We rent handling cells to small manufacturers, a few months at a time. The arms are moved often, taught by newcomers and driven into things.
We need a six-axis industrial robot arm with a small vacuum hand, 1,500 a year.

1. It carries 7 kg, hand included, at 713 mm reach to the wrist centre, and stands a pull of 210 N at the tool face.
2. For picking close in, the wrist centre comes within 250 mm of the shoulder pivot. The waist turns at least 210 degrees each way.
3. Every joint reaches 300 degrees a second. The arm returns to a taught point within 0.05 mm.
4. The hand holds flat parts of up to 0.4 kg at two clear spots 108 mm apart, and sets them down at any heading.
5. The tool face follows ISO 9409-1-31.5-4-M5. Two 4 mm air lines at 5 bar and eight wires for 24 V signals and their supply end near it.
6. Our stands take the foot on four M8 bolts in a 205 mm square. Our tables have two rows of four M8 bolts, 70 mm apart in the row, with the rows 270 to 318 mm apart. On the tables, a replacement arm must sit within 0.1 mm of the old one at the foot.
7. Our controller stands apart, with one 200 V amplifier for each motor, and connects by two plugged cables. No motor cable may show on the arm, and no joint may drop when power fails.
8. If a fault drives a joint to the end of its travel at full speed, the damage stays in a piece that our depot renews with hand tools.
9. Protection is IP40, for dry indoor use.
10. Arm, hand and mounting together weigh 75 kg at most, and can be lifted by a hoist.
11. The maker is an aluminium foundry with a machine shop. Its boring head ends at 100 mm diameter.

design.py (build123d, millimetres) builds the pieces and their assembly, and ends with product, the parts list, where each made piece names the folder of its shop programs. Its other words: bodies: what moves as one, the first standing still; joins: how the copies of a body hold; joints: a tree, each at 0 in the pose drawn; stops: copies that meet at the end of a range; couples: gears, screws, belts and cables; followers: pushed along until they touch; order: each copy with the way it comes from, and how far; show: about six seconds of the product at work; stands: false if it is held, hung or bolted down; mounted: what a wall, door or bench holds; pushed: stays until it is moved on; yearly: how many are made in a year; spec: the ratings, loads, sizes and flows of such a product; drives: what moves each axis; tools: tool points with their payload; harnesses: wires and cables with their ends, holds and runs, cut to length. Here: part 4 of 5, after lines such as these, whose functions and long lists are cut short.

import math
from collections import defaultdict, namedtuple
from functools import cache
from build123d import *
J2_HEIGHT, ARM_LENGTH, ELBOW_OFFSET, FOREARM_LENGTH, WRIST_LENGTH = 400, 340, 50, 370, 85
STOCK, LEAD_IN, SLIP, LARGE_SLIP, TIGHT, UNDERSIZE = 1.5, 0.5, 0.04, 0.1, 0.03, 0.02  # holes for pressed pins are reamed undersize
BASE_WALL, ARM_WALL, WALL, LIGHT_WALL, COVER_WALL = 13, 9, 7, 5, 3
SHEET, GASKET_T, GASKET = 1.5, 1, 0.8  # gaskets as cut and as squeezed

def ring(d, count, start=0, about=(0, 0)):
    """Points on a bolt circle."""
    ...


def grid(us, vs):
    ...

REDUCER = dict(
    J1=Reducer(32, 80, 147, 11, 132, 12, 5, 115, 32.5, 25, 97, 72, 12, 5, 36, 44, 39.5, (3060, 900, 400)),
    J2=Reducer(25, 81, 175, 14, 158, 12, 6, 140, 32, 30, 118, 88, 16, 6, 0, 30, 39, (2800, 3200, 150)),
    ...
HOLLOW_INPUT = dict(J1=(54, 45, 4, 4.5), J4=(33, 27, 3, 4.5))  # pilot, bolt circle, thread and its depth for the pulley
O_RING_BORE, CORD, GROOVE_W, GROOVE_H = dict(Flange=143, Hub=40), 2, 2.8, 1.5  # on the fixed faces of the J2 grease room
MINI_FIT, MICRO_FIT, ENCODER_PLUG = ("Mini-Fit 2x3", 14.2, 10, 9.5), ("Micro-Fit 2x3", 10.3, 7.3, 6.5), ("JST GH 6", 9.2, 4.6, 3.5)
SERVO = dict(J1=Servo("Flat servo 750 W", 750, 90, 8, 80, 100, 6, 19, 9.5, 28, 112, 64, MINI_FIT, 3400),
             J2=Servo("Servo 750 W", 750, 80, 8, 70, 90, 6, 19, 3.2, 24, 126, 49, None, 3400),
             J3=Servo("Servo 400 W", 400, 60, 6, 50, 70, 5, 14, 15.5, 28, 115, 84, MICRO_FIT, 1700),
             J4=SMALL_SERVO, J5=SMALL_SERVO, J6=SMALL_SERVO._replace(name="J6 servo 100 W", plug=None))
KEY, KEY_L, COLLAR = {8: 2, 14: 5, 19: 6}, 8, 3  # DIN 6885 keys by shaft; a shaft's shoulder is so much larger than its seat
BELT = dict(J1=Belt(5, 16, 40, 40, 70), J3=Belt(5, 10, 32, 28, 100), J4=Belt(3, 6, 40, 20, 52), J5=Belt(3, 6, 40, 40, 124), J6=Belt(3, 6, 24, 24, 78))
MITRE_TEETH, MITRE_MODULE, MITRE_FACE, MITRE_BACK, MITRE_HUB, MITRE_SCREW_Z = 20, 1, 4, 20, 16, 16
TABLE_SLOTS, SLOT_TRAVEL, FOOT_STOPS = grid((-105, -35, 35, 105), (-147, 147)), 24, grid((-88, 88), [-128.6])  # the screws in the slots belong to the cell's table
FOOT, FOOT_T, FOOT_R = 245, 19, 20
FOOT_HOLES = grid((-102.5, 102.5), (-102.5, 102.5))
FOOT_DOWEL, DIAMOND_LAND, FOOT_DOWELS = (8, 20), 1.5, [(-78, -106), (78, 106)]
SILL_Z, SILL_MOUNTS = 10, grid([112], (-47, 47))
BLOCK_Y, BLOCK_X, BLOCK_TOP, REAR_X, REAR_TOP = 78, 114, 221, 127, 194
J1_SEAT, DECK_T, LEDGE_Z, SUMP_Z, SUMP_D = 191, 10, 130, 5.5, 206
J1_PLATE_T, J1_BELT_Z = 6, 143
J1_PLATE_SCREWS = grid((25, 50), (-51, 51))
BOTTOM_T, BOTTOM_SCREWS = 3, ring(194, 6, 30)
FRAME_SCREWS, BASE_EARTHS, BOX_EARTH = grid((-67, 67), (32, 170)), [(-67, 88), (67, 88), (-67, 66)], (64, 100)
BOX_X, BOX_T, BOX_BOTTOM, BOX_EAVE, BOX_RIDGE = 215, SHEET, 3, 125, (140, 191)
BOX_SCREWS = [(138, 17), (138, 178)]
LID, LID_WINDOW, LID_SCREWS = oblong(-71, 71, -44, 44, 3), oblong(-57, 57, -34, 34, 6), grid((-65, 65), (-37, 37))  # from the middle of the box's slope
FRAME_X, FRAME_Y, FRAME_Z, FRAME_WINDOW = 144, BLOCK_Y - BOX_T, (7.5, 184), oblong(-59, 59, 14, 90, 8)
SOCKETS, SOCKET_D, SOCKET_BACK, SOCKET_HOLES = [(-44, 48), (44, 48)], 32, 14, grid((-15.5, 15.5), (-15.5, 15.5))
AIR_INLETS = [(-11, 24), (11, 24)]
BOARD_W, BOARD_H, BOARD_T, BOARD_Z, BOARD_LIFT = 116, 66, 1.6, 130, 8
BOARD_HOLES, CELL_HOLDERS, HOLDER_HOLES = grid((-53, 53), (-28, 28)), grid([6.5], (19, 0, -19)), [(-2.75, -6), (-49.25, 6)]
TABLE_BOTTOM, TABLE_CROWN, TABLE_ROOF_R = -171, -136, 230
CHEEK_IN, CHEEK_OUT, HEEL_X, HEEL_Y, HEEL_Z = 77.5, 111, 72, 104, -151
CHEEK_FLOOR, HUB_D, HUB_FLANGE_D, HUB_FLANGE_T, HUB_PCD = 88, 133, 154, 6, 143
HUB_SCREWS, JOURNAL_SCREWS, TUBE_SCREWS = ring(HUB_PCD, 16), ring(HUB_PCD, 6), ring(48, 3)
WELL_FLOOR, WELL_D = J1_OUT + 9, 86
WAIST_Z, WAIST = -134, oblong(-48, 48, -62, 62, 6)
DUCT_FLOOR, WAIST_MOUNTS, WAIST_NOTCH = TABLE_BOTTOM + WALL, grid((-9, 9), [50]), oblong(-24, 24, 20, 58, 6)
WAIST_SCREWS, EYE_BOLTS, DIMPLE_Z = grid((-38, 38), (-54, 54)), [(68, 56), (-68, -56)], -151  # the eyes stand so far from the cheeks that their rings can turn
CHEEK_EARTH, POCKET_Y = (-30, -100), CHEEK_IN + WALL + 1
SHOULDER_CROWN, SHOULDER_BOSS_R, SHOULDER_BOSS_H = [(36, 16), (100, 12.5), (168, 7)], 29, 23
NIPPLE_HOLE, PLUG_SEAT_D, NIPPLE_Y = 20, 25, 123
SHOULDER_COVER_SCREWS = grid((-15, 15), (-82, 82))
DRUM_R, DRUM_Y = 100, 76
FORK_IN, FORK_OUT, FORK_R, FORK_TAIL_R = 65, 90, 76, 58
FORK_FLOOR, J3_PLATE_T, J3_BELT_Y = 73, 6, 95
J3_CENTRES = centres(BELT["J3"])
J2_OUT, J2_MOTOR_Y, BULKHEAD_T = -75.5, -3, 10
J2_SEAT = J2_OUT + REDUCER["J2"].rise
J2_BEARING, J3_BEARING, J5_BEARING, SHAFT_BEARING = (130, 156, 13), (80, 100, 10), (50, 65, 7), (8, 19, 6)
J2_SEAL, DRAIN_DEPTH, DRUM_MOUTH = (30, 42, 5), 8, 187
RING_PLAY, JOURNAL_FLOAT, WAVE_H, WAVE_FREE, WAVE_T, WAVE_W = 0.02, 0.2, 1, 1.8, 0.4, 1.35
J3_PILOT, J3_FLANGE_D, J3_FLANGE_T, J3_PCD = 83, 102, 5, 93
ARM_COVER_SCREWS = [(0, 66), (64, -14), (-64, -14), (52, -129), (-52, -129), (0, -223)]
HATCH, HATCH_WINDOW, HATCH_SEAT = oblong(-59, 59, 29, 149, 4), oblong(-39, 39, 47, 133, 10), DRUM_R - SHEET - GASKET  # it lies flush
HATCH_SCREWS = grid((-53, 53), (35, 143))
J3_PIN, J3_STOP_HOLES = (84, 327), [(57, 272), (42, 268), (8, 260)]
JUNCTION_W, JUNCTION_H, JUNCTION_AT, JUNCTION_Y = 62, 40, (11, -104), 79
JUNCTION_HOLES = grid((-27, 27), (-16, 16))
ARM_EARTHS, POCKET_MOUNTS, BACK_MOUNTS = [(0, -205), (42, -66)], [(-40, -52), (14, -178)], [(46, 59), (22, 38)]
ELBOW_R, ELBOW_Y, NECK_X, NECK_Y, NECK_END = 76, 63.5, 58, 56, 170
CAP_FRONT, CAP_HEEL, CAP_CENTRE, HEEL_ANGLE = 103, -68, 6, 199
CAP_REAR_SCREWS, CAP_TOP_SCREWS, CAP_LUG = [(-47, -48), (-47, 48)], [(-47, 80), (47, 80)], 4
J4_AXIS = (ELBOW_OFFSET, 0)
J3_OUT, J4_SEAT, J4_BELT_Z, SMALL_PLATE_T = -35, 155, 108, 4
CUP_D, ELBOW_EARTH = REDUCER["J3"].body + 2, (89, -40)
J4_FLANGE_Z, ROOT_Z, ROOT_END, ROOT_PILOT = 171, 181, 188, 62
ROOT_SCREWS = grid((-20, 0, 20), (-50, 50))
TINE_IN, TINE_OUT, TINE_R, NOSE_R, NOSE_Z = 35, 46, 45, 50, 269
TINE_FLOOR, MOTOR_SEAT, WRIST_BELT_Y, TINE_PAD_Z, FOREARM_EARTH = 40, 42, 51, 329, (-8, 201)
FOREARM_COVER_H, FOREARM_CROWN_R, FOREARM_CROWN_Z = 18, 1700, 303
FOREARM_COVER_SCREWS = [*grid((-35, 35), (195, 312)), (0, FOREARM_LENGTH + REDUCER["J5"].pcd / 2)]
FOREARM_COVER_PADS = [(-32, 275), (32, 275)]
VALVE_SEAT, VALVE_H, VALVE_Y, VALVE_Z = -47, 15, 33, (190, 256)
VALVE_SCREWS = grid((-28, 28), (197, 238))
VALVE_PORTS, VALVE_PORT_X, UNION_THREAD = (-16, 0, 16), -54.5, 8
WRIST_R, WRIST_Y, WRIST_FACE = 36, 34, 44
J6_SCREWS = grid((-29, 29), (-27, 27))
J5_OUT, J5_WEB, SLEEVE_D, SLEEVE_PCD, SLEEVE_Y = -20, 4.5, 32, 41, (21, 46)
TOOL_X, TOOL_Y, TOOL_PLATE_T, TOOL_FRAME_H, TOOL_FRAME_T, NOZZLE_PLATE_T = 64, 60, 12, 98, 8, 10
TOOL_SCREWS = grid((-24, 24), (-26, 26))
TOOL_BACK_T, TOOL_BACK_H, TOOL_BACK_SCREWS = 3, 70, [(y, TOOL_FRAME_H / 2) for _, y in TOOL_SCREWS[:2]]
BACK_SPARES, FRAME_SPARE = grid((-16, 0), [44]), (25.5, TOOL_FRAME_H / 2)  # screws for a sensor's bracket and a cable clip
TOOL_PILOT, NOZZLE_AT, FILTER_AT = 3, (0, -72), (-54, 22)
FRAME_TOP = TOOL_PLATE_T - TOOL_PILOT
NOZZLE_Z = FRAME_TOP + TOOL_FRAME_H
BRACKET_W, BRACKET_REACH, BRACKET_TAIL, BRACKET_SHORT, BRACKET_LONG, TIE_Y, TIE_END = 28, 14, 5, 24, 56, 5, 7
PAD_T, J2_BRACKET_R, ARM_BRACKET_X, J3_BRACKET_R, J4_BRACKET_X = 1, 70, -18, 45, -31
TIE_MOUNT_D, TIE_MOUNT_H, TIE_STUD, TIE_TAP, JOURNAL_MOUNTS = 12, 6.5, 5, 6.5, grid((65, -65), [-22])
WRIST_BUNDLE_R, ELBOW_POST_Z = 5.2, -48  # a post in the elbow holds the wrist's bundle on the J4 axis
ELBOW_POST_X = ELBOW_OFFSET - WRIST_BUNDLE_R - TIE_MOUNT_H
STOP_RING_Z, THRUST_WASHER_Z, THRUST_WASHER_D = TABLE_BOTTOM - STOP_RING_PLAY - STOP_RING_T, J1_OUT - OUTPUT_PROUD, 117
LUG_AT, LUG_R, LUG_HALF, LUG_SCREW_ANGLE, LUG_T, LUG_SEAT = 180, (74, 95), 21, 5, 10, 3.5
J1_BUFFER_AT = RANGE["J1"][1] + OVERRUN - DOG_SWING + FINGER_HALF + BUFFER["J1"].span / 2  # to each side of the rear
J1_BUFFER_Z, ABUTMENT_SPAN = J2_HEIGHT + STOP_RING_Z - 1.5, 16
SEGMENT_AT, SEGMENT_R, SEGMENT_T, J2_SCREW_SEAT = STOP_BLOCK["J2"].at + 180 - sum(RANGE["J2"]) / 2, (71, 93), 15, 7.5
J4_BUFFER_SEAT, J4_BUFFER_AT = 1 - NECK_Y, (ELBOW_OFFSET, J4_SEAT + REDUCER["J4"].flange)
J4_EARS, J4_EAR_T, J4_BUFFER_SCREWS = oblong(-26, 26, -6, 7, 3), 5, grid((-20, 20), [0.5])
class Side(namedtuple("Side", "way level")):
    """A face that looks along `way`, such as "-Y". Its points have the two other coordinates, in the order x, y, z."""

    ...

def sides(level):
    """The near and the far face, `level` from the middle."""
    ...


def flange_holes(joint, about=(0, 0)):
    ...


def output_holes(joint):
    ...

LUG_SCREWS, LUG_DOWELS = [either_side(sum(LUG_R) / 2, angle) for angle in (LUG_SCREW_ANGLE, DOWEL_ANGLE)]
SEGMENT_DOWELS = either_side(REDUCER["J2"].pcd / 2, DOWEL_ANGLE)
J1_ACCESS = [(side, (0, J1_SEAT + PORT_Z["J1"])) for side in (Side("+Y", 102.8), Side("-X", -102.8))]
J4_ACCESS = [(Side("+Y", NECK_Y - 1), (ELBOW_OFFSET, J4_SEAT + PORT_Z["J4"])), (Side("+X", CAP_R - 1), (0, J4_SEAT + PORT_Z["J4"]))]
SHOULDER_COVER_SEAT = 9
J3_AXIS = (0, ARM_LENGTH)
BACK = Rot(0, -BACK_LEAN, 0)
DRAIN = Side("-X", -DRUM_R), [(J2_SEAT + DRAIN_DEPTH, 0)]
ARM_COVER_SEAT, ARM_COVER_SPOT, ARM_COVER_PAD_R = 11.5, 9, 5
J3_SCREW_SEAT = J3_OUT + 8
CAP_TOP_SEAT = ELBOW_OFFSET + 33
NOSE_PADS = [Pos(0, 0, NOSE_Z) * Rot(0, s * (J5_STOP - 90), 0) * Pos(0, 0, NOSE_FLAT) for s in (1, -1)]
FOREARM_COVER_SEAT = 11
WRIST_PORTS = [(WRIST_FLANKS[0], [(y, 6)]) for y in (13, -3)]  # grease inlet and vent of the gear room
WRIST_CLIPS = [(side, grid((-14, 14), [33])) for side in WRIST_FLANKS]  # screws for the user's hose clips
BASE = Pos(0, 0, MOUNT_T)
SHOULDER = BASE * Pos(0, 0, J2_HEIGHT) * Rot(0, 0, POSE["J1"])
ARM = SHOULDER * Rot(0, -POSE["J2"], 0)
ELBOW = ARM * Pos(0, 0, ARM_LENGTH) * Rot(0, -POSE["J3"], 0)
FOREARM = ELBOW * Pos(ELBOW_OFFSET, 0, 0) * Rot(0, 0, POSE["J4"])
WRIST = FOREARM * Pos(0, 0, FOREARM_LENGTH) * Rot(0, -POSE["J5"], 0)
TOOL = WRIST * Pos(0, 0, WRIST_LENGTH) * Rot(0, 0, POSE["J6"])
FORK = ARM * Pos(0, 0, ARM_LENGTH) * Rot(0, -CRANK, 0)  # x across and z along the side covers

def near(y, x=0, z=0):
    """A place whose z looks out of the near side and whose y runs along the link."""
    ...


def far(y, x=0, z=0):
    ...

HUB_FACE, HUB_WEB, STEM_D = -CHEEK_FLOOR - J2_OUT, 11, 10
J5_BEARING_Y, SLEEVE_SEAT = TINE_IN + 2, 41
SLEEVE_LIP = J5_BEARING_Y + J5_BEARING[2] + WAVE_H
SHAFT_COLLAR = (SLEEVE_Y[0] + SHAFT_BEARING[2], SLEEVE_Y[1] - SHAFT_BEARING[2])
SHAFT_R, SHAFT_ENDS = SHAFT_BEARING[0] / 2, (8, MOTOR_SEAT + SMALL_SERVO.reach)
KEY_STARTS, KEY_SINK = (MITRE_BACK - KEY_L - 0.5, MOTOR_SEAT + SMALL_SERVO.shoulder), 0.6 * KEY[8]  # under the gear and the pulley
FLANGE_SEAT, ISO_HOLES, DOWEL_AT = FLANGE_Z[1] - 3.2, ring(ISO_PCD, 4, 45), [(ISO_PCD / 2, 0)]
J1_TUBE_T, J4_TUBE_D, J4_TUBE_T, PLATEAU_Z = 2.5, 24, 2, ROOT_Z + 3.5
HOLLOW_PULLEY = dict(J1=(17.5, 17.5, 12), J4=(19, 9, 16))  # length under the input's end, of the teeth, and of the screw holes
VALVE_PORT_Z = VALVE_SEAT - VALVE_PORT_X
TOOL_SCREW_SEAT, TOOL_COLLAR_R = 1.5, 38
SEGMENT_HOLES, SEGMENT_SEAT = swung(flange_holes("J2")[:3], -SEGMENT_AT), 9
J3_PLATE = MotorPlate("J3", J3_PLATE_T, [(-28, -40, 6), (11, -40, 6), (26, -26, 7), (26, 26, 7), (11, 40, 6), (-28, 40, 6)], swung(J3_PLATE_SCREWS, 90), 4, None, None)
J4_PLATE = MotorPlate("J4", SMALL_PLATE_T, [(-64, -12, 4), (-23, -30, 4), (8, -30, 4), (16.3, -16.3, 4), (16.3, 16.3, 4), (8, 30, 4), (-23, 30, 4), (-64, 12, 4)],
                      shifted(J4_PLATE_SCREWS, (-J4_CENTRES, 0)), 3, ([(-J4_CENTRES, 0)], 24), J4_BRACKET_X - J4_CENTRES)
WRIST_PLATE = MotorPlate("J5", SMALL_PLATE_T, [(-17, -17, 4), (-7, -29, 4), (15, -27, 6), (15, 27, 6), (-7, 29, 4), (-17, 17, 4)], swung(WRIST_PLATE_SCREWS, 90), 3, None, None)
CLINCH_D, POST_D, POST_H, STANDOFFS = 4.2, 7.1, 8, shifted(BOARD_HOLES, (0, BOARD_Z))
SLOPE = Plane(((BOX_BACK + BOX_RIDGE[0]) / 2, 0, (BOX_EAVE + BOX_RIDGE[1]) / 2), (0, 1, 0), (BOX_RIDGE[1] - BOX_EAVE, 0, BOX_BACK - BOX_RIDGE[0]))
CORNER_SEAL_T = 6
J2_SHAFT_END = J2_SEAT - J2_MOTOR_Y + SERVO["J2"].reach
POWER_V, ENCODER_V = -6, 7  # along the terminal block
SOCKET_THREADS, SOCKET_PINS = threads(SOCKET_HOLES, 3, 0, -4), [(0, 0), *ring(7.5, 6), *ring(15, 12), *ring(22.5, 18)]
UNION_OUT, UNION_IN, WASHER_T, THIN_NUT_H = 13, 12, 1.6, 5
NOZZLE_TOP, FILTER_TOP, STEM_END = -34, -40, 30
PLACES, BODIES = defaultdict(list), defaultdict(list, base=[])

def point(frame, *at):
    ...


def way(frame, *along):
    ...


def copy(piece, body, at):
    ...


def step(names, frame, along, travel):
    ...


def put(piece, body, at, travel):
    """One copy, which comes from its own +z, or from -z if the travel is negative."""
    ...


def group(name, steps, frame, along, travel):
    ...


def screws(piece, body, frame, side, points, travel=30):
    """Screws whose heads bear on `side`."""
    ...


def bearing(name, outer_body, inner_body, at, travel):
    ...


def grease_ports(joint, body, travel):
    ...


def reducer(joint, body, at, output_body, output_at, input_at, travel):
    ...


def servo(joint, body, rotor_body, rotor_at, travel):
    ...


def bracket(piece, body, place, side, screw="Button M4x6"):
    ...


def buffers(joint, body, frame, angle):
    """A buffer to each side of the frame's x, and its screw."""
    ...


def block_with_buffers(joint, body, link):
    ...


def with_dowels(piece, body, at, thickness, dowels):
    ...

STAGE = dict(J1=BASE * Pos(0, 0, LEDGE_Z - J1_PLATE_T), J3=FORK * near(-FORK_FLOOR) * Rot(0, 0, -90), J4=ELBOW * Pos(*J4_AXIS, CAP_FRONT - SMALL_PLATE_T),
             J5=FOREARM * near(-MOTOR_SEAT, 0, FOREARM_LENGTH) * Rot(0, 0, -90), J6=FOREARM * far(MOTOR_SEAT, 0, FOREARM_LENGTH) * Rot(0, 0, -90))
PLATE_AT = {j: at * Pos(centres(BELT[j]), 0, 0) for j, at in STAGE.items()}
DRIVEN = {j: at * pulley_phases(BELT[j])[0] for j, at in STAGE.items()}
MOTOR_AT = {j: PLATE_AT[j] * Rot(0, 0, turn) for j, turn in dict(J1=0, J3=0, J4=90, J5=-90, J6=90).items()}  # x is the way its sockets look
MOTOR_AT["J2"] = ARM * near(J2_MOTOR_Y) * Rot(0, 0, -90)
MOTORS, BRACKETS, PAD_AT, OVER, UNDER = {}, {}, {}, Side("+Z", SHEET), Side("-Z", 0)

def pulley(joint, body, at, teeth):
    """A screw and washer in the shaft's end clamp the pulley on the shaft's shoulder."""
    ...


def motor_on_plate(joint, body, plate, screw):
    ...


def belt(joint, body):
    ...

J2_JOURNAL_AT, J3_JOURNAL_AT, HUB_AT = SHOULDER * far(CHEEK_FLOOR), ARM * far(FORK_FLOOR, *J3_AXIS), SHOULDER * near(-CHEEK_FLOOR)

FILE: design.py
J3_SEAT, J5_SEAT = -FORK_FLOOR - REDUCER["J3"].flange, -TINE_OUT
CROSS_AT = DRIVEN["J6"] * Pos(0, 0, -MOTOR_SEAT)
MESH_TURN = (WRIST.inverse() * CROSS_AT).x_axis.direction
PINION_AT = WRIST * Rot(0, 0, 90 + 180 / MITRE_TEETH - math.degrees(math.atan2(MESH_TURN.X, MESH_TURN.Z)))
RING_TERMINAL_T = 0.8
KEY_AT = [CROSS_AT * at for at in Side("+X", SHAFT_R - KEY_SINK).at(*grid([0], KEY_STARTS))]

SET_SCREW = Side("+X", SHAFT_R - KEY_SINK + KEY[8] + 4), [(0, MITRE_SCREW_Z)], 8  # bears on the key
BOARD_AT = BASE * Side("+X", REAR_X + BOARD_LIFT).at((0, BOARD_Z))[0]
SLOPE_AT, POST_AT = BASE * SLOPE.location, BASE * Side("-X", BOX_X).at(BOX_EARTH)[0]
EARTH_AT = {  # the body and the place of each earth screw
    **{name: ("base", BASE * at) for name, at in zip(("base", "frame", "trunk"), Side("+X", REAR_X + SHEET).at(*BASE_EARTHS))},
    "shoulder": ("shoulder", SHOULDER * far(POCKET_Y, *CHEEK_EARTH)),
    **{name: ("upper arm", FORK * far(JUNCTION_Y, *at)) for name, at in zip(("arm", "fork"), ARM_EARTHS)},
    "elbow": ("elbow", ELBOW * Side("-Z", CAP_FRONT).at(ELBOW_EARTH)[0] * Rot(0, 0, 90)),
    "forearm": ("forearm", FOREARM * far(MOTOR_SEAT + 1, *FOREARM_EARTH)),
    "box": ("base", POST_AT * Pos(0, 0, POST_H))}
JUNCTION_BOARD_AT = FORK * far(JUNCTION_Y, *JUNCTION_AT)
VALVE_AT = FOREARM * Plane((VALVE_SEAT, 0, 0), (0, -1, 0), (-1, 0, 0)).location
PORT_AT = [VALVE_AT * at for at in Side("+Y", VALVE_Z[1]).at(*[(y, VALVE_PORT_Z) for y in VALVE_PORTS])]
INLET_AT = [BASE * at for at in Side("+X", BOX_X).at(*AIR_INLETS)]
SOCKET_AT = [BASE * at for at in Side("+X", BOX_X - BOX_T).at(*SOCKETS)]
HOLDER_AT = [TOOL * Pos(*at, NOZZLE_Z) for at in (NOZZLE_AT, FILTER_AT)]
BRACKET_AT = dict(
    drum=J2_JOURNAL_AT * Pos(0, J2_BRACKET_R, HUB_FLANGE_T) * Rot(0, 0, -90),
    arm=FORK * far(FORK_FLOOR, ARM_BRACKET_X, -J3_CENTRES),
    fork=J3_JOURNAL_AT * Pos(0, J3_BRACKET_R, J3_FLANGE_T) * Rot(0, 0, -90),
    elbow=STAGE["J4"] * Pos(J4_BRACKET_X, 0, -SHEET),
    forearm=FOREARM * Pos(output_holes("J4")[0][0], 0, PLATEAU_Z + SHEET) * Rot(0, 180, 0))
TIE_MOUNT_AT = dict(
    **{place: SHOULDER * Pos(*at, DUCT_FLOOR) for place, at in zip(("front_waist", "rear_waist"), WAIST_MOUNTS)},
    post=ELBOW * Plane((ELBOW_POST_X, 0, ELBOW_POST_Z), (0, 1, 0), (1, 0, 0)).location,
    **{place: BASE * Pos(*at, SILL_Z) * Rot(0, 0, 90) for place, at in zip(("near_sill", "far_sill"), SILL_MOUNTS)},
    **{place: J2_JOURNAL_AT * Pos(*at, HUB_FLANGE_T) for place, at in zip(("front_cheek", "rear_cheek"), JOURNAL_MOUNTS)},
    **{place: FORK * far(FORK_FLOOR + STOCK, *at) * Rot(0, 0, turn) for place, at, turn in zip(("pocket", "window"), POCKET_MOUNTS, (0, 90))},
    **{place: ARM * BACK * Plane((DRUM_R - ARM_WALL, *at), (0, -1, 0), (-1, 0, 0)).location for place, at in zip(("far_back", "near_back"), BACK_MOUNTS)},
    **{place: FOREARM * far(TINE_OUT + FOREARM_COVER_H - 1, *at) * Rot(0, 0, turn) for place, at, turn in zip(("cover_low", "cover_high"), FOREARM_COVER_PADS, (60, 20))})
SEGMENT_PLACE = ARM * near(J2_SEAT - REDUCER["J2"].flange) * Rot(0, 0, SEGMENT_AT)
LUG_PLACE = SHOULDER * Pos(0, 0, TABLE_BOTTOM) * Rot(180, 0, LUG_AT)
DIAMOND_AT = Plane((*FOOT_DOWELS[1], 0), Vector(FOOT_DOWELS[1]) - Vector(FOOT_DOWELS[0]), (0, 0, 1)).location

WAIST_STEPS = [
    {"put": [copy("Base", "base", BASE)]},
    reducer("J1", "base", BASE * Pos(0, 0, J1_SEAT), "shoulder", SHOULDER * Pos(0, 0, J1_SEAT - J2_HEIGHT), DRIVEN["J1"] * Pos(0, 0, J1_SEAT - LEDGE_Z + J1_PLATE_T), 90),
    screws("Screw M5x20", "base", BASE, Side("+Z", J1_SEAT + REDUCER["J1"].flange), flange_holes("J1")),
    put("J1 pulley", "J1 input", DRIVEN["J1"] * Pos(0, 0, J1_SEAT - REDUCER["J1"].tail - LEDGE_Z + J1_PLATE_T), -170),
    screws("Screw M4x16", "J1 input", PLACES["J1 pulley"][0], Side("-Z", -HOLLOW_PULLEY["J1"][2]), ring(HOLLOW_INPUT["J1"][1], 6)),
    {"group": "J1 motor", "steps": motor_on_plate("J1", "base", "J1 motor plate", "Screw M6x14")},
    {"put": ["@J1 motor"], "path": [[0, 0, -0.5], [170, 0, 0]]},
    belt("J1", "base"),
    screws("Screw M5x16", "base", STAGE["J1"], UNDER, J1_PLATE_SCREWS),
    *grease_ports("J1", "base", 70),
    *buffers("J1", "base", BASE * Pos(0, 0, J1_BUFFER_Z), J1_BUFFER_AT),
    put("Thrust washer", "base", BASE * Pos(0, 0, J2_HEIGHT + THRUST_WASHER_Z), 30),
    put("Stop ring", "J1 dog", SHOULDER * Pos(0, 0, STOP_RING_Z), 30),
    *group("shoulder", [
        {"put": [copy("Shoulder", "shoulder", SHOULDER)]},
        *with_dowels("Stop lug", "shoulder", LUG_PLACE, LUG_T, LUG_DOWELS),
        screws("Screw M6x14", "shoulder", LUG_PLACE, Side("+Z", LUG_SEAT), LUG_SCREWS),
        *[put("Tie mount", "shoulder", TIE_MOUNT_AT[place], 40) for place in ("front_waist", "rear_waist")]], SHOULDER, (0, 0, 1), 40),
    screws("Screw M5x16", "shoulder", SHOULDER, Side("+Z", WELL_FLOOR), output_holes("J1")),
    put("J1 cable tube", "shoulder", SHOULDER * Pos(0, 0, WELL_FLOOR), 140),
    screws("Button M3x8", "shoulder", SHOULDER, Side("+Z", WELL_FLOOR + J1_TUBE_T), TUBE_SCREWS),
    put("Waist plate", "shoulder", SHOULDER * Pos(0, 0, WAIST_Z), 30),
    screws("Button M4x8", "shoulder", SHOULDER, Side("+Z", WAIST_Z + SHEET), WAIST_SCREWS)]

SHOULDER_STEPS = [
    *group("upper arm", [
        {"put": [copy("Upper arm", "upper arm", ARM)]},
        put("Shaft seal", "upper arm", ARM * near(J2_MOTOR_Y - BULKHEAD_T + J2_SEAL[2]), 60),
        put("Flange O-ring", "upper arm", ARM * near(J2_SEAT - GROOVE_H / 2), 60),
        reducer("J2", "upper arm", ARM * near(J2_SEAT), "shoulder", SHOULDER * near(J2_SEAT), ARM * near(J2_SEAT), 60),
        screws("Screw M6x20", "upper arm", ARM, Side("-Y", J2_SEAT - J2_SCREW_SEAT), flange_holes("J2")[3:], 45),
        *with_dowels("Stop segment", "upper arm", SEGMENT_PLACE, SEGMENT_T, SEGMENT_DOWELS),
        screws("Screw M6x35", "upper arm", SEGMENT_PLACE, Side("+Z", SEGMENT_SEAT), SEGMENT_HOLES, 45),
        screws("Drain plug", "upper arm", ARM, *DRAIN),
        bearing("J2 bearing", "upper arm", "shoulder", ARM * far(DRUM_Y - J2_BEARING[2]), 40)], SHOULDER, (0, 0, 1), 220),
    servo("J2", "upper arm", "J2 input", ARM * near(J2_MOTOR_Y), 160),
    screws("Screw M6x16", "upper arm", MOTOR_AT["J2"], Side("-Z", -SERVO["J2"].flange), ring(SERVO["J2"].pcd, 4, 45)),
    put("Button M5x12", "J2 input", ARM * near(J2_SEAT) * Pos(0, 0, J2_SHAFT_END + 3), 65),
    put("Hub O-ring", "shoulder", SHOULDER * near(J2_OUT + GROOVE_H / 2), 45),
    put("J2 hub", "shoulder", HUB_AT, 45),
    screws("Screw M6x20", "shoulder", HUB_AT, Side("+Z", HUB_FACE + HUB_WEB), output_holes("J2")),
    screws("Screw M5x16", "shoulder", HUB_AT, Side("+Z", HUB_FLANGE_T), HUB_SCREWS),
    put("J2 wave spring", "shoulder", SHOULDER * far(DRUM_Y), 45),
    put("J2 journal", "shoulder", J2_JOURNAL_AT, 55),
    screws("Screw M5x16", "shoulder", J2_JOURNAL_AT, Side("+Z", HUB_FLANGE_T), JOURNAL_SCREWS),
    *block_with_buffers("J2", "shoulder", SHOULDER),
    put("Grease stem", "shoulder", HUB_AT * Pos(0, 0, HUB_FACE + HUB_WEB), 40),
    put("Grease nipple", "shoulder", SHOULDER * near(-NIPPLE_Y), 15),
    *bracket("Short bracket", "shoulder", "drum", OVER),
    *bracket("Short bracket", "upper arm", "arm", OVER, "Button M4x8"),
    screws("Set screw M4x6", "upper arm", ARM, Side("+Y", FORK_FLOOR + STOCK), J3_STOP_HOLES)]

ELBOW_STEPS = [
    *group("elbow", [{"put": [copy("Elbow", "elbow", ELBOW)]},
                     put("Tie mount", "elbow", TIE_MOUNT_AT["post"], 30),
                     bearing("J3 bearing", "elbow", "upper arm", ELBOW * far(ELBOW_Y - J3_BEARING[2]), 20)], ELBOW, (0, 0, 1), 170),
    reducer("J3", "upper arm", ARM * far(J3_SEAT, *J3_AXIS), "elbow", ELBOW * far(J3_SEAT), DRIVEN["J3"] * Pos(0, 0, REDUCER["J3"].flange) * Rot(180, 0, 0), -65),
    screws("Screw M4x16", "upper arm", ARM, Side("-Y", J3_SEAT), flange_holes("J3", J3_AXIS)),
    screws("Screw M5x16", "elbow", ELBOW, Side("+Y", J3_SCREW_SEAT), output_holes("J3")),
    *block_with_buffers("J3", "upper arm", ARM),
    *grease_ports("J3", "upper arm", 15),
    put("J3 wave spring", "upper arm", ARM * far(ELBOW_Y, *J3_AXIS), 35),
    put("J3 journal", "upper arm", J3_JOURNAL_AT, 40),
    screws("Screw M4x12", "upper arm", J3_JOURNAL_AT, Side("+Z", J3_FLANGE_T), ring(J3_PCD, 6)),
    *bracket("Short bracket", "upper arm", "fork", OVER),
    *group("J3 motor", motor_on_plate("J3", "upper arm", "J3 motor plate", "Screw M5x12"), STAGE["J3"], (0, 0, 1), 140),
    *pulley("J3", "J3 input", DRIVEN["J3"], BELT["J3"].driven),
    belt("J3", "upper arm"),
    screws("Screw M4x12", "upper arm", PLATE_AT["J3"], Side("+Z", J3_PLATE_T), J3_PLATE.slots),
    *group("J4 reducer", [
        reducer("J4", "elbow", ELBOW * Pos(*J4_AXIS, J4_SEAT), "forearm", FOREARM * Pos(0, 0, J4_SEAT), DRIVEN["J4"] * Pos(0, 0, J4_SEAT - CAP_FRONT + SMALL_PLATE_T), 10),
        put("J4 pulley", "J4 input", PLACES["J4 wave generator"][0] * Pos(0, 0, -REDUCER["J4"].tail), -20),
        screws("Screw M3x20", "J4 input", PLACES["J4 pulley"][0], Side("-Z", -HOLLOW_PULLEY["J4"][2]), ring(HOLLOW_INPUT["J4"][1], 6))], ELBOW, (0, 0, 1), 75),
    screws("Screw M3x14", "elbow", ELBOW, Side("+Z", J4_SEAT + REDUCER["J4"].flange), flange_holes("J4", J4_AXIS)),
    *grease_ports("J4", "elbow", 30),
    {"group": "J4 motor", "steps": motor_on_plate("J4", "elbow", "J4 motor plate", "Screw M4x10") + bracket("Long bracket", "elbow", "elbow", UNDER)},
    {"put": ["@J4 motor"], "path": [way(ELBOW, 0, 0, -20), way(ELBOW, 100, 0, 0)]},
    belt("J4", "elbow"),
    screws("Screw M3x10", "elbow", PLATE_AT["J4"], UNDER, J4_PLATE.slots, 12),
    put("J4 buffer", "elbow", ELBOW * near(J4_BUFFER_SEAT, *J4_BUFFER_AT), 30),
    screws("Screw M3x10", "elbow", PLACES["J4 buffer"][0], Side("+Z", J4_EAR_T), J4_BUFFER_SCREWS)]

FOREARM_STEPS = [
    put("J4 flange", "forearm", FOREARM, 20),
    put("J4 cable tube", "forearm", FOREARM * Pos(0, 0, PLATEAU_Z - J4_TUBE_T), 90),
    screws("Screw M4x16", "forearm", FOREARM, Side("+Z", PLATEAU_Z), output_holes("J4")[1:-1]),
    *bracket("Short bracket", "forearm", "forearm", UNDER, "Screw M4x16"),
    put("Forearm", "forearm", FOREARM, 40),
    screws("Screw M4x16", "forearm", FOREARM, Side("+Z", ROOT_END), ROOT_SCREWS),
    *[put("Stop pad", "forearm", FOREARM * at, 20) for at in NOSE_PADS],
    step([copy("Wrist housing", "wrist", WRIST)], WRIST, (0, 0, 1), 90),
    reducer("J5", "forearm", FOREARM * far(J5_SEAT, 0, FOREARM_LENGTH), "wrist", WRIST * far(J5_SEAT), DRIVEN["J5"] * Pos(0, 0, TINE_OUT - MOTOR_SEAT) * Rot(180, 0, 0), -35),
    screws("Screw M3x8", "forearm", FOREARM, Side("-Y", J5_SEAT + REDUCER["J5"].m), flange_holes("J5", (0, FOREARM_LENGTH))[1:]),
    screws("Screw M4x10", "wrist", WRIST, Side("+Y", J5_OUT + J5_WEB), output_holes("J5")),
    *grease_ports("J5", "forearm", 15),
    # The gear room holds 25 g of the reducer's grease; sleeve and reducers go in with liquid gasket, and the cross shaft's bearings have contact seals.
    *[screws(piece, "wrist", WRIST, *port, 15) for piece, port in zip(("Grease nipple", "Drain plug"), WRIST_PORTS)],
    *[screws("Button M4x6", "wrist", WRIST, *clips, 10) for clips in WRIST_CLIPS],
    bearing("J5 bearing", "forearm", "wrist", WRIST * far(J5_BEARING_Y), 20),
    put("J5 wave spring", "wrist", WRIST * far(SLEEVE_LIP - WAVE_H), 15),
    *group("cross shaft", [
        {"put": [copy("Wrist sleeve", "wrist", WRIST * far(0))]},
        bearing("Shaft bearing", "wrist", "cross shaft", WRIST * far(SLEEVE_Y[0]), -15),
        put("Cross shaft", "cross shaft", CROSS_AT, 45),
        bearing("Shaft bearing", "wrist", "cross shaft", WRIST * far(SHAFT_COLLAR[1]), 20),
        put("Shim", "cross shaft", CROSS_AT * Pos(0, 0, MITRE_BACK), -20),  # shims clamp the inner rings between gear, collar and pulley
        put("Key", "cross shaft", KEY_AT[0], 15),
        put("Mitre gear", "cross shaft", CROSS_AT, -20),
        screws("Set screw M3x4", "cross shaft", CROSS_AT, *SET_SCREW)], WRIST, (0, 1, 0), 50),
    screws("Screw M3x14", "wrist", WRIST, Side("+Y", SLEEVE_SEAT), ring(SLEEVE_PCD, 4, 45)),
    *group("J6 reducer", [
        reducer("J6", "wrist", WRIST * Pos(0, 0, WRIST_FACE), "flange", TOOL * Pos(0, 0, WRIST_FACE - WRIST_LENGTH), PINION_AT * Pos(0, 0, WRIST_FACE), 10),
        put("Shim", "J6 input", PINION_AT * Pos(0, 0, MITRE_BACK), -20),  # sets the mounting distance, and takes the thrust to the shaft's shoulder
        put("Key", "J6 input", PINION_AT * CROSS_AT.inverse() * KEY_AT[0], 15),
        put("Mitre gear", "J6 input", PINION_AT, -20),
        screws("Set screw M3x4", "J6 input", PINION_AT, *SET_SCREW)], WRIST, (0, 0, 1), 50),
    screws("Screw M4x16", "wrist", WRIST, Side("+Z", WRIST_FACE + REDUCER["J6"].flange), J6_SCREWS),
    *group("tool flange", [  # the dowel is pressed in on the bench, so that no force goes through the J6 bearing
        {"put": [copy("Tool flange", "flange", TOOL * Pos(0, 0, -WRIST_LENGTH))]},
        put("Dowel", "flange", TOOL * Pos(*DOWEL_AT[0], -6), 15)], TOOL, (0, 0, 1), 15),
    screws("Screw M3x8", "flange", TOOL, Side("+Z", FLANGE_SEAT - WRIST_LENGTH), output_holes("J6")),
    put("Shim", "cross shaft", CROSS_AT * Pos(0, 0, SLEEVE_Y[1]), 15),
    put("Key", "cross shaft", KEY_AT[1], 15),
    *[s for joint, driven in (("J5", "J5 input"), ("J6", "cross shaft")) for s in (
        *group(f"{joint} motor", motor_on_plate(joint, "forearm", "Wrist motor plate", "Screw M4x10"), STAGE[joint], (0, 0, 1), 115),
        *pulley(joint, driven, DRIVEN[joint], BELT[joint].driven),
        belt(joint, "forearm"),
        screws("Screw M3x10", "forearm", PLATE_AT[joint], Side("+Z", SMALL_PLATE_T), WRIST_PLATE.slots))]]

WIRING_STEPS = [
    *[{"put": [copy("Tie mount", "base", TIE_MOUNT_AT[place])], "path": [[0, 0, 8], [40, 0, 0]]} for place in ("near_sill", "far_sill")],
    *[put("Tie mount", body, TIE_MOUNT_AT[place], 30) for body, places in (("shoulder", ("front_cheek", "rear_cheek")), ("upper arm", ("pocket", "window"))) for place in places],
    *[{"put": [copy("Tie mount", "upper arm", TIE_MOUNT_AT[place])], "path": [way(ARM * BACK, *move) for move in ((-7, 0, 0), (0, -30, 35), (40, 0, 0))]}
      for place in ("far_back", "near_back")],
    *group("connector frame", [
        {"put": [copy("Connector frame", "base", BASE)]},
        *[screws("Clinch nut", "base", BASE, Side(inward, s * (FRAME_Y - SHEET)), BOX_SCREWS, 10) for inward, s in (("+Y", -1), ("-Y", 1))],
        step([copy("Standoff", "base", BASE * at) for at in Side("+X", REAR_X).at(*STANDOFFS)], BASE, (-1, 0, 0), 15)], BASE, (1, 0, 0), 30),
    screws("Button M4x8", "base", BASE, Side("+X", REAR_X + SHEET), FRAME_SCREWS),
    *[put("Earth screw", body, at * Pos(0, 0, RING_TERMINAL_T), 15) for place, (body, at) in EARTH_AT.items() if place != "box"],
    put("Battery board", "base", BOARD_AT, 30),
    screws("Button M3x6", "base", BOARD_AT, Side("+Z", BOARD_T), BOARD_HOLES),
    put("Junction board", "upper arm", JUNCTION_BOARD_AT, 30),
    screws("Button M3x6", "upper arm", JUNCTION_BOARD_AT, Side("+Z", BOARD_T), JUNCTION_HOLES),
    *group("connector box", [
        {"put": [copy("Connector box", "base", BASE)]},
        screws("Clinch nut", "base", SLOPE_AT, Side("-Z", -BOX_T / 2), LID_SCREWS, 10),
        put("Earth post", "base", POST_AT, -15),
        put("Earth screw", "base", EARTH_AT["box"][1] * Pos(0, 0, RING_TERMINAL_T), 15),
        *[step([copy("Corner seal", "base", BASE * near(y))], BASE, (-1, 0, -1), 20) for y in (CORNER_SEAL_T - FRAME_Y, FRAME_Y)],
        put("Power socket", "base", SOCKET_AT[0], -25),
        put("Signal socket", "base", SOCKET_AT[1], -25),
        *[screws("Button M3x6", "base", at, Side("+Z", BOX_T), SOCKET_HOLES) for at in SOCKET_AT],
        *[s for at in INLET_AT for s in (put("Air union", "base", at, 20), put("Thin nut", "base", at * Pos(0, 0, -BOX_T - THIN_NUT_H), -15))]], BASE, (1, 0, 0), 60),
    *[screws("Button M3x6", "base", BASE, side, BOX_SCREWS) for side in sides(FRAME_Y + BOX_T)],
    *group("valve cover", [
        {"put": [copy("Valve cover", "forearm", VALVE_AT)]},
        *[put(piece, "forearm", at, 20) for piece, at in zip(("Air union", "Air union", "Hand socket"), PORT_AT)]], VALVE_AT, (0, 0, 1), 25),
    screws("Screw M3x16", "forearm", VALVE_AT, Side("+Z", VALVE_H - 4), VALVE_SCREWS)]

COVER_STEPS = [
    *[s for at in (SHOULDER * near(-CHEEK_OUT), SHOULDER * far(CHEEK_OUT)) for s in (
        put("Shoulder gasket", "shoulder", at, 40), put("Shoulder cover", "shoulder", at * Pos(0, 0, GASKET), 40),
        screws("Screw M3x16", "shoulder", at, Side("+Z", GASKET + SHOULDER_COVER_SEAT), SHOULDER_COVER_SCREWS))],
    put("Grease cap", "shoulder", SHOULDER * near(-NIPPLE_Y), 20),
    put("Hole plug", "shoulder", SHOULDER * far(CHEEK_OUT + GASKET + SHOULDER_BOSS_H), 15),
    *[screws("Hole plug", body, frame, side, [at], 20) for body, frame, holes in (("base", BASE, J1_ACCESS), ("elbow", ELBOW, J4_ACCESS)) for side, at in holes],
    *[s for at in (FORK * near(-FORK_OUT), FORK * far(FORK_OUT)) for s in (
        put("Arm gasket", "upper arm", at, 30), put("Arm cover", "upper arm", at * Pos(0, 0, GASKET), 30),
        screws("Screw M4x20", "upper arm", at, Side("+Z", GASKET + ARM_COVER_SEAT), ARM_COVER_SCREWS))],
    put("Hatch gasket", "upper arm", ARM * BACK * Plane.YZ.offset(HATCH_SEAT).location, 20),
    put("Hatch", "upper arm", ARM * BACK * Plane.YZ.offset(HATCH_SEAT + GASKET).location, 20),
    screws("Button M4x8", "upper arm", ARM * BACK, Side("+X", DRUM_R), HATCH_SCREWS),
    step([copy("Elbow cap", "elbow", ELBOW)], ELBOW, (0.8, 0, -0.6), 120),
    screws("Screw M4x12", "elbow", ELBOW, Side("-Z", CAP_HEEL - CAP_LUG), CAP_REAR_SCREWS),
    screws("Screw M4x40", "elbow", ELBOW, Side("+X", CAP_TOP_SEAT), CAP_TOP_SCREWS, 60),
    *[s for at, tip in ((FOREARM * near(-TINE_OUT), "Screw M3x22"), (FOREARM * far(TINE_OUT), "Screw M3x16")) for s in (
        put("Forearm cover", "forearm", at, 25),
        screws("Screw M3x16", "forearm", at, Side("+Z", FOREARM_COVER_SEAT), FOREARM_COVER_SCREWS[:4]),
        screws(tip, "forearm", at, Side("+Z", FOREARM_COVER_SEAT), FOREARM_COVER_SCREWS[4:]))],
    *[put("Tie mount", "forearm", TIE_MOUNT_AT[place], 15) for place in ("cover_low", "cover_high")],
    put("Battery lid", "base", SLOPE_AT * Pos(0, 0, BOX_T / 2), 20),
    screws("Button M3x6", "base", SLOPE_AT, Side("+Z", 1.5 * BOX_T), LID_SCREWS),
    step([copy("Rating plate", "base", BASE)], BASE, (0, -1, 0), 20),
    put("Bottom plate", "base", BASE * Pos(0, 0, SUMP_Z - BOTTOM_T), -20),
    screws("Button M4x8", "base", BASE, Side("-Z", SUMP_Z - BOTTOM_T), BOTTOM_SCREWS)]

SITE_STEPS = [
    *group("mounting plate", [{"put": [copy("Mounting plate", "base", Location())]},
                              put("Foot dowel", "base", Pos(*FOOT_DOWELS[0]), 30), put("Diamond pin", "base", DIAMOND_AT, 30),
                              screws("Screw M8x12", "base", BASE, Side("+Z", 0), FOOT_STOPS)], BASE, (0, 0, -1), 20),
    *[{"put": [copy(piece, "base", BASE * Pos(x, y, FOOT_T - 1 + lift))], "path": [[0, 0, 40], [0, y, 0]]}
      for x, y in FOOT_HOLES for piece, lift in (("Washer", 0), ("Screw M8x30", WASHER_T))],
    *group("tool", [
        {"put": [copy("Tool plate", "flange", TOOL)]},
        step([copy("Tool frame", "flange", TOOL * near(y, 0, FRAME_TOP)) for _, y in TOOL_SCREWS[:2]], TOOL, (0, 0, 1), 20),
        screws("Screw M4x16", "flange", TOOL, Side("-Z", TOOL_SCREW_SEAT), TOOL_SCREWS),
        screws("Button M4x6", "flange", TOOL * Pos(0, 0, FRAME_TOP), Side("-Y", TOOL_SCREWS[1][1] - TOOL_FRAME_T / 2), [FRAME_SPARE], 10),
        put("Tool back", "flange", TOOL * Pos(0, 0, FRAME_TOP) * Plane.YZ.offset(-TOOL_X / 2 - TOOL_BACK_T).location, -15),
        *[screws(piece, "flange", TOOL * Pos(0, 0, FRAME_TOP), Side("-X", -TOOL_X / 2 - TOOL_BACK_T), holes)
          for piece, holes in (("Screw M4x10", TOOL_BACK_SCREWS), ("Button M4x6", BACK_SPARES))]], TOOL, (0, 0, 1), 20),
    screws("Screw M5x16", "flange", TOOL, Side("+Z", FRAME_TOP), ISO_HOLES),
    *group("nozzles", [
        {"put": [copy("Nozzle plate", "flange", TOOL * Pos(0, 0, NOZZLE_Z))]},
        put("Nozzle", "flange", HOLDER_AT[0], -35),
        put("Vacuum filter", "flange", HOLDER_AT[1], -35),
        *[put("Suction cup", "flange", at * Pos(0, 0, STEM_END), 15) for at in HOLDER_AT]], TOOL, (0, 0, 1), 50),
    screws("Screw M4x16", "flange", TOOL, Side("+Z", NOZZLE_Z + NOZZLE_PLATE_T - 2), TOOL_SCREWS)]

# ================================================================ wiring
HAND_NETS = ["HAND_24V", "HAND_0V", "HAND_IN1", "HAND_IN2", "HAND_IN3", "HAND_IN4", "HAND_OUT1", "HAND_OUT2"]


def data_nets(*joints):
    return [net for joint in joints for net in (f"{joint}_DP", f"{joint}_DN", "SCREEN")]


def encoder_nets(*joints):
    return [net for joint in joints for net in ("+5V", "GND", *data_nets(joint), "VBAT")]


# The boards' connectors, pin by pin.
PANEL_PINS = ["+5V", "GND", "+5V", "GND", *data_nets(*REDUCER), *HAND_NETS]
TRUNK_PINS = ["+5V", "GND", "VBAT", "GND", *data_nets("J2", "J3", "J4", "J5", "J6"), *HAND_NETS]
BASE_PINS, ARM_PINS, WRIST_PINS = encoder_nets("J1"), encoder_nets("J2", "J3"), encoder_nets("J4", "J5", "J6") + HAND_NETS
POWER, MIDDLE, SIGNAL = -1, 0, 1  # where a bundle lies on a bracket


def tie(place, lane, radius):
    """A cable tie round a bundle, the pad and one neck of a bracket."""
    y = TIE_Y * lane * dict(drum=-1, arm=-1, fork=-1).get(place, 1)
    return dict(tie=BRACKETS[place], at=point(PAD_AT[place], 0, y, PAD_T + radius), along=way(PAD_AT[place], -1, 0, 0))

def earth(place, s, **more):
    """A ring terminal under a screw of its own."""
    at = EARTH_AT[place][1]
    return dict(on=f"Earth screw-{list(EARTH_AT).index(place) + 1}", by="ring M4", at=point(at, 0, 0, 0), out=way(at, 0, s, 0), row=way(at, 0, 0, 1), **more)


def mount(place, radius):
    at = TIE_MOUNT_AT[place]
    return dict(tie=f"Tie mount-{list(TIE_MOUNT_AT).index(place) + 1}", at=point(at, 0, 0, TIE_MOUNT_H + radius), along=way(at, 0, 1, 0))


def breakout(frame, at, along):
    return dict(at=point(frame, *at), along=way(frame, *along))


def via(frame, *points):
    return [point(frame, *p) for p in points]


def motor_end(joint, lane):
    motor, at = SERVO[joint], MOTOR_AT[joint]
    plug, v = (motor.plug, POWER_V) if lane == POWER else (ENCODER_PLUG, ENCODER_V)
    end = dict(on=MOTORS[joint][0], at=point(at, motor.square / 2, v, -motor.socket), out=way(at, 1, 0, 0), row=way(at, 0, 1, 0))
    return dict(end, by=plug[0], keyed=f"sleeve marked {joint}") if motor.plug else dict(end, by="lead")


# Plug pairs: kind, the harness on the controller's side and the other one, body, frame, place, the way to the controller, and the way along the row.
PLUG_PAIRS = dict(heavy=("Mini-Fit 2x6", ("Panel power", "Main"), "base", BASE, (168, -62, 66), (0, 0, 1), (1, 0, 0)),
                  light=("Micro-Fit 2x9", ("Panel power", "Main"), "base", BASE, (168, -24, 66), (0, 0, 1), (1, 0, 0)),
                  wrist=("Micro-Fit 2x9", ("Main", "Wrist"), "upper arm", FORK, (-28, 93, -112), (0, 0, -1), (1, 0, 0)),
                  M2=("Mini-Fit 2x3", ("Main", "J2 motor lead"), "upper arm", ARM, (74, 44, 110), (0, 0, 1), (0, 1, 0)),
                  E2=("PicoBlade 6", ("Arm encoders", "J2 encoder lead"), "upper arm", ARM, (77, 18, 95), (0, 0, 1), (0, 1, 0)),
                  M6=("Micro-Fit 2x3", ("Wrist", "J6 motor lead"), "forearm", FOREARM, (-32, -22, 240), (0, 0, -1), (1, 0, 0)),
                  E6=("PicoBlade 6", ("Wrist", "J6 encoder lead"), "forearm", FOREARM, (-36, -7, 244), (0, 0, -1), (1, 0, 0)),
                  hand=("DF11 8", ("Wrist", "Hand lead"), "forearm", FOREARM, (-53, -15, 217), (0, 0, -1), (0, 1, 0)),
                  **{f"air{k}": ("fitting", ("Main", "Wrist"), "upper arm", FORK, (-20 - 12 * k, 81, -112), (0, 0, -1), (1, 0, 0)) for k in (1, 2)})


def plugs(*names, onward=False):
    """The halves on the controller's side, or those that lead `onward`."""
    return {name: dict(by=kind, mates=f"{pair[not onward]}.{name}", body=body, at=point(frame, *at), out=way(frame, *(Vector(out) * (-1 if onward else 1))),
                       row=way(frame, *row), keyed=f"sleeve marked {name}")
            for name in names for kind, pair, body, frame, at, out, row in [PLUG_PAIRS[name]]}


def panel_contacts(name, at, count):
    pins = {str(k + 1): point(at, *p, -SOCKET_BACK) for k, p in enumerate(SOCKET_PINS[:count])}
    return dict(on=name, by="solder", at=point(at, 0, 0, -SOCKET_BACK), out=way(at, 0, 0, -1), pins=pins)


def hose_end(name, at, z):
    return dict(on=name, by="fitting", at=point(at, 0, 0, z), out=way(at, 0, 0, math.copysign(1, z)))


def hose(start, end, colour):
    return {"kind": f"PU hose 4x2.5 {colour}, soft torsion-rated robot grade", "d": 4, "from": start, "to": end}


def lower_trunk(lane, lengths):
    """From the base's sill up the J1 bore to a tie at its mouth, along the turntable, up the far cheek, round the J2 motor, and in a loop through the drum."""
    x, apart = TIE_Y * lane, 7 * lane
    return [sleeved("sill", lengths[0], *via(BASE, (70, 50 * lane, 22), (25, 40 * lane, 22), (2, 12 * lane, 45), (0, apart, LEDGE_Z + 10), (x, x, J1_SEAT - 15)),
                    *via(SHOULDER, (apart, 0, WELL_FLOOR - 10), (apart, 22, -153)), "waist"),
            ["waist", lengths[1], *via(SHOULDER, (10 * lane, 78, -150), (14 * lane, 98, -125), (50 * lane, 104, -72)),
             "cheek", lengths[2], *via(SHOULDER, (58 * lane, 108, 22), (32 * lane, 110, 48), (9 * lane, 98, 50)),
             "drum", lengths[3], *via(SHOULDER, (x, 36, 54)), *via(ARM, (18 + x, 4, 78), (14 + x, -14, 110), (6 + x, -2, 148), (1 + x, 25, 160)), "arm"]]


def motor_wires(joint, start, end, first=0, last=0):
    """Three phases, earth and the brake's pair; `first` and `last` count the motors that come before it in the two plugs."""
    size, amps, brake = {750: ("AWG18", 4.2, 0.42), 400: ("AWG20", 2.6, 0.33), 100: ("AWG24", 0.9, 0.26)}[SERVO[joint].watts]
    cores = [("U", size, "red", amps), ("V", size, "white", amps), ("W", size, "black", amps), ("PE", size, "green-yellow", 0),
             ("BRAKE_24V", "AWG26", "brown", brake), ("BRAKE_0V", "AWG26", "blue", brake)]
    return [[f"{joint}_{line}", f"{start}.{len(cores) * first + pin}", f"{end}.{len(cores) * last + pin}", f"{gauge} PTFE flex 600 V {colour}", load]
            for pin, (line, gauge, colour, load) in enumerate(cores, 1)]


def earth_wires(*pins):
    return [["PE", a, b, "AWG18 PTFE flex 600 V green-yellow", 0] for a, b in zip(pins, pins[1:])]


def signals(nets, start, *ends):
    """Wires and cables from one plug: six lines to each encoder, and the rest to the last end. Each data pair is twisted, in a screen with a pin of its own."""
    shares = [min(k // len(BASE_PINS), len(ends) - 1) for k in range(len(nets))]
    lines = [(net, k + 1, ends[n], k + 1 - len(BASE_PINS) * n) for k, (net, n) in enumerate(zip(nets, shares))]
    supply = {"+5V": ("red", 0.4), "GND": ("black", 0.4), "VBAT": ("orange", 0.01), **{net: ("grey", 0.3) for net in HAND_NETS}}
    wires = [[net, f"{start}.{a}", f"{end}.{b}", f"AWG26 PTFE flex {supply[net][0]}", supply[net][1]] for net, a, end, b in lines if net in supply]
    pairs = [{"kind": "2x0.08 screened twisted pair torsion-rated robot cable with served screen and drain wire", "d": 2.2, "from": start, "to": lines[k][2],
              "cores": [[net, str(a), str(b), colour, 0.02] for (net, a, _, b), colour in zip(lines[k:], ("blue", "white", "grey"))]}
             for k, net in enumerate(nets) if net.endswith("_DP")]
    return {"wires": wires, "cables": pairs}


def threaded_early(harness):
    """It goes through J1 and is tied in the waist while that is open; the rest follows once the arm stands. Its hoses are pushed home with the connector box."""
    later = {kind: {name: place if name == "waist" or "Air union" in place.get("on", "") else dict(place, after=WIRED) for name, place in harness[kind].items()}
             for kind in ("ends", "holds")}
    return {**harness, **later, "after": "J1 cable tube-1"}


def twisted(*run):
    return {"via": list(run), "cover": "twisted"}


def sleeved(*run):
    return {"via": list(run), "cover": "braid"}


def tied(*run):
    return {"via": list(run), "cover": "ties"}


# Supplies, all from the controller in its own cabinet, whose two-channel stop circuit cuts the amplifiers and lets the brakes fall in;
# its breaker and fuses guard each rail, and each amplifier trips when its motor is overloaded:
#   200 V three-phase from one amplifier a motor: J1, J2 4.2 A (13 peak), J3 2.6 A (8), J4 to J6 0.9 A (2.7); power socket, "Panel power" (J1),
#       "Main" (J2, J3), "Wrist" (J4 to J6)
#   24 V, 2 A from six brake outputs, one to each motor's spring brake; the same harnesses
#   5 V, 0.5 A for six encoders, each with a screened RS-485 pair to its amplifier; signal socket, "Panel signals", battery board, then
#       "J1 encoder", or "Trunk signals", junction board and "Arm encoders" (J2, J3) or "Wrist" (J4 to J6); the screens run from the encoders' cases to the controller's earth
#   3.6 V, 0.2 mA from three lithium cells behind diodes and 100 ohms on the battery board, which keep the encoders' turn counts; the same harnesses
#   24 V, 0.3 A, four inputs and two outputs for the hand; the same way, to the hand socket under the forearm
#   0.5 MPa or vacuum in two 4 mm hoses, switched in the cell, from the connector box to the unions under the forearm
#   Protective earth from the power socket's last pin to the base, and on from screw to screw to the forearm; a ring that takes two wires has a 2.5 mm2 barrel
# Each free length crosses one joint only, between two ties. Its members lie loose and greased, so that each twists by itself; through J1, J3 and J4 a braid
# guards them. J1 twists them 240 degrees over the 220 mm that stand on its axis, J4 160 degrees over 250 mm: 3.8% of shear at a hose's skin, 2.1% at a pair's.
# Hoses and pairs are therefore ordered for 1200 degrees a metre each way. The sockets' tails are soldered and sleeved on the bench.
WIRED, WRIST_SIGNALS = "Junction board-1", signals(WRIST_PINS, "board", "E4", "E5", "E6", "hand")
HARNESSES = [
    {"name": "Panel power", "after": WIRED,
     "ends": {"panel": panel_contacts("Power socket-1", SOCKET_AT[0], len(SOCKET_PINS)), "M1": motor_end("J1", POWER), **plugs("heavy", "light"),
              "earth": earth("base", -1)},
     "holds": {"fan": breakout(BASE, (186, -44, 92), (0, 0, 1))},
     "runs": [["panel", 80, *via(BASE, (180, -44, 56)), "fan"], ["fan", 55, *via(BASE, (177, -54, 108)), "heavy"], ["fan", 58, *via(BASE, (177, -33, 108)), "light"],
              twisted("fan", 125, *via(BASE, (176, -44, 112), (160, -42, 92), (148, -25, 64)), "M1"), ["fan", 120, *via(BASE, (176, -50, 114), (156, -52, 88), (140, -60, 70)), "earth"]],
     "wires": [*earth_wires(f"panel.{len(SOCKET_PINS)}", "earth.1"),
               *(wire for k, (joint, end, place) in enumerate(zip(SERVO, ("M1", *2 * ["heavy"], *3 * ["light"]), (0, 0, 1, 0, 1, 2))) for wire in motor_wires(joint, "panel", end, k, place))]},
    threaded_early({"name": "Main",
     "ends": {**plugs("heavy", "light", onward=True), **plugs("M2", "wrist", "air1", "air2"), "M3": motor_end("J3", POWER),
              **{f"in{k}": hose_end(f"Air union-{k}", INLET_AT[k - 1], -UNION_IN) for k in (1, 2)},
              "base_earth": earth("trunk", -1), "shoulder_earth": earth("shoulder", 1, mm2=2.5), "arm_earth": earth("arm", 1)},
     "holds": {"sill": mount("near_sill", 5.7), "waist": mount("front_waist", 5.7), "cheek": mount("front_cheek", 5.2), "drum": tie("drum", POWER, 5.2),
               "arm": tie("arm", POWER, 5.2), "window": mount("window", 2.9)},
     "runs": [["heavy", 85, *via(BASE, (150, -52, 26)), "sill"], ["light", 90, *via(BASE, (150, -38, 30)), "sill"], ["in1", 145, "sill"], ["in2", 150, "sill"],
              ["base_earth", 70, *via(BASE, (140, -58, 36)), "sill"], *lower_trunk(POWER, (385, 175, 140, 265)),
              ["cheek", 135, *via(SHOULDER, (-74, 106, -4), (-80, 100, -25), (-50, 92, -72)), "shoulder_earth"],
              ["arm", 75, *via(FORK, (-28, 84, -182), (-8, 84, -184)), "arm_earth"],
              ["arm", 85, *via(FORK, (-36, 92, -165)), "wrist"], ["arm", 90, *via(FORK, (-37, 84, -162)), "air1"], ["arm", 90, *via(FORK, (-40, 84, -162)), "air2"],
              twisted("arm", 85, *via(FORK, (-25, 92, -178)), "window"),
              twisted("window", 150, *via(FORK, (38, 60, -186), (36, 20, -205), (12, 11, -228)), "M3"),
              twisted("window", 100, *via(FORK, (39, 60, -178)), "M2")],
     "wires": [*earth_wires("base_earth.1", "shoulder_earth.1", "arm_earth.1"), *motor_wires("J2", "heavy", "M2"), *motor_wires("J3", "heavy", "M3", 1),
               *(wire for k, joint in enumerate(("J4", "J5", "J6")) for wire in motor_wires(joint, "light", "wrist", k, k))],
     "cables": [hose("in1", "air1", "white"), hose("in2", "air2", "blue")]}),
    {"name": "Wrist", "after": WIRED,
     "ends": {**plugs("wrist", "air1", "air2", onward=True), "board": dict(board="Junction board-1", ref="J3"), **plugs("M6", "E6", "hand"),
              **{f"{kind}{k}": motor_end(f"J{k}", lane) for k in (4, 5) for kind, lane in (("M", POWER), ("E", SIGNAL))},
              **{f"out{k}": hose_end(f"Air union-{k + 2}", PORT_AT[k - 1], -UNION_IN) for k in (1, 2)},
              "arm_earth": earth("fork", 1), "elbow_earth": earth("elbow", 1, mm2=2.5), "forearm_earth": earth("forearm", 1)},
     "holds": {"pocket": mount("pocket", 4.3), "fork": tie("fork", MIDDLE, 5.4), "elbow": tie("elbow", SIGNAL, 2.6),
               "post": mount("post", WRIST_BUNDLE_R), "forearm": tie("forearm", MIDDLE, WRIST_BUNDLE_R)},
     "runs": [["wrist", 58, "pocket"], ["air1", 62, "pocket"], ["air2", 62, "pocket"], tied("pocket", 115, *via(FORK, (-32, 92, -20), (-12, 96, 10)), "fork"),
              twisted("board", 130, *via(FORK, (7, 88, -45), (10, 92, 8)), "fork", 155, *via(ELBOW, (20, 34, -14), (28, 10, -10), (37, 4, 22)), "elbow"),
              ["arm_earth", 115, *via(FORK, (36, 88, -30), (16, 90, 12)), "fork"],
              sleeved("fork", 225, *via(ELBOW, (5, 30, -15), (-8, 10, -45), (8, 2, -78), (38, 0, -76)), "post", 251, *via(ELBOW, (*J4_AXIS, CAP_FRONT), (*J4_AXIS, NECK_END)), "forearm"),
              twisted("elbow", 90, *via(ELBOW, (42, 16, 68), (60, 36, 60)), "E4"),
              twisted("elbow", 118, *via(ELBOW, (40, 12, 72), (56, 30, 78), (80, 44, 62)), "M4"),
              ["elbow", 108, *via(ELBOW, (39, -8, 70), (48, -34, 90)), "elbow_earth"],
              twisted("forearm", 80, *via(FOREARM, (-8, 14, 218), (-32, 20, 224)), "E5"),
              twisted("forearm", 85, *via(FOREARM, (-12, 0, 220), (-38, 8, 232)), "M5"),
              twisted("forearm", 65, *via(FOREARM, (-16, -4, 221)), "E6"), twisted("forearm", 58, *via(FOREARM, (-16, -12, 217)), "M6"),
              twisted("forearm", 90, *via(FOREARM, (-10, -8, 216), (-30, -15, 206), (-48, -15, 204)), "hand"),
              ["forearm", 65, *via(FOREARM, (-4, 14, 220), (-8, 36, 221.5)), "forearm_earth"],
              ["forearm", 96, *via(FOREARM, (-25, 14, 218)), "out1"], ["forearm", 95, *via(FOREARM, (-25, 2, 216)), "out2"]],
     "wires": [*earth_wires("arm_earth.1", "elbow_earth.1", "forearm_earth.1"), *(wire for k in (4, 5, 6) for wire in motor_wires(f"J{k}", "wrist", f"M{k}", k - 4)),
               *WRIST_SIGNALS["wires"]],
     "cables": [hose("air1", "out1", "white"), hose("air2", "out2", "blue"), *WRIST_SIGNALS["cables"]]},
    {"name": "J2 motor lead", "after": WIRED, "ends": {**plugs("M2", onward=True), "motor": motor_end("J2", POWER)}, "holds": {"back": mount("far_back", 2.3)},
     "runs": [twisted("M2", 36, "back", 220, *via(ARM, (80, 48, 0), (60, 47, -58), (15, 46, -72)), "motor")], "wires": motor_wires("J2", "M2", "motor")},
    {"name": "J2 encoder lead", "after": WIRED, "ends": {**plugs("E2", onward=True), "motor": motor_end("J2", SIGNAL)}, "holds": {"back": mount("near_back", 1.6)},
     "runs": [twisted("E2", 51, "back", 178, *via(ARM, (80, 28, -5), (58, 34, -55), (25, 42, -68)), "motor")], **signals(encoder_nets("J2"), "E2", "motor")},
    {"name": "J6 motor lead", "after": WIRED, "ends": {**plugs("M6", onward=True), "motor": motor_end("J6", POWER)},
     "runs": [twisted("M6", 58, *via(FOREARM, (-34, -20, 282)), "motor")], "wires": motor_wires("J6", "M6", "motor")},
    {"name": "J6 encoder lead", "after": WIRED, "ends": {**plugs("E6", onward=True), "motor": motor_end("J6", SIGNAL)},
     "runs": [twisted("E6", 62, *via(FOREARM, (-39, -8, 284)), "motor")], **signals(encoder_nets("J6"), "E6", "motor")},
    {"name": "Hand lead", "after": WIRED, "ends": {**plugs("hand", onward=True), "socket": dict(hose_end("Hand socket-1", PORT_AT[2], -UNION_IN), by="lead")},
     "runs": [["hand", 24, "socket"]], **signals(HAND_NETS, "hand", "socket")},
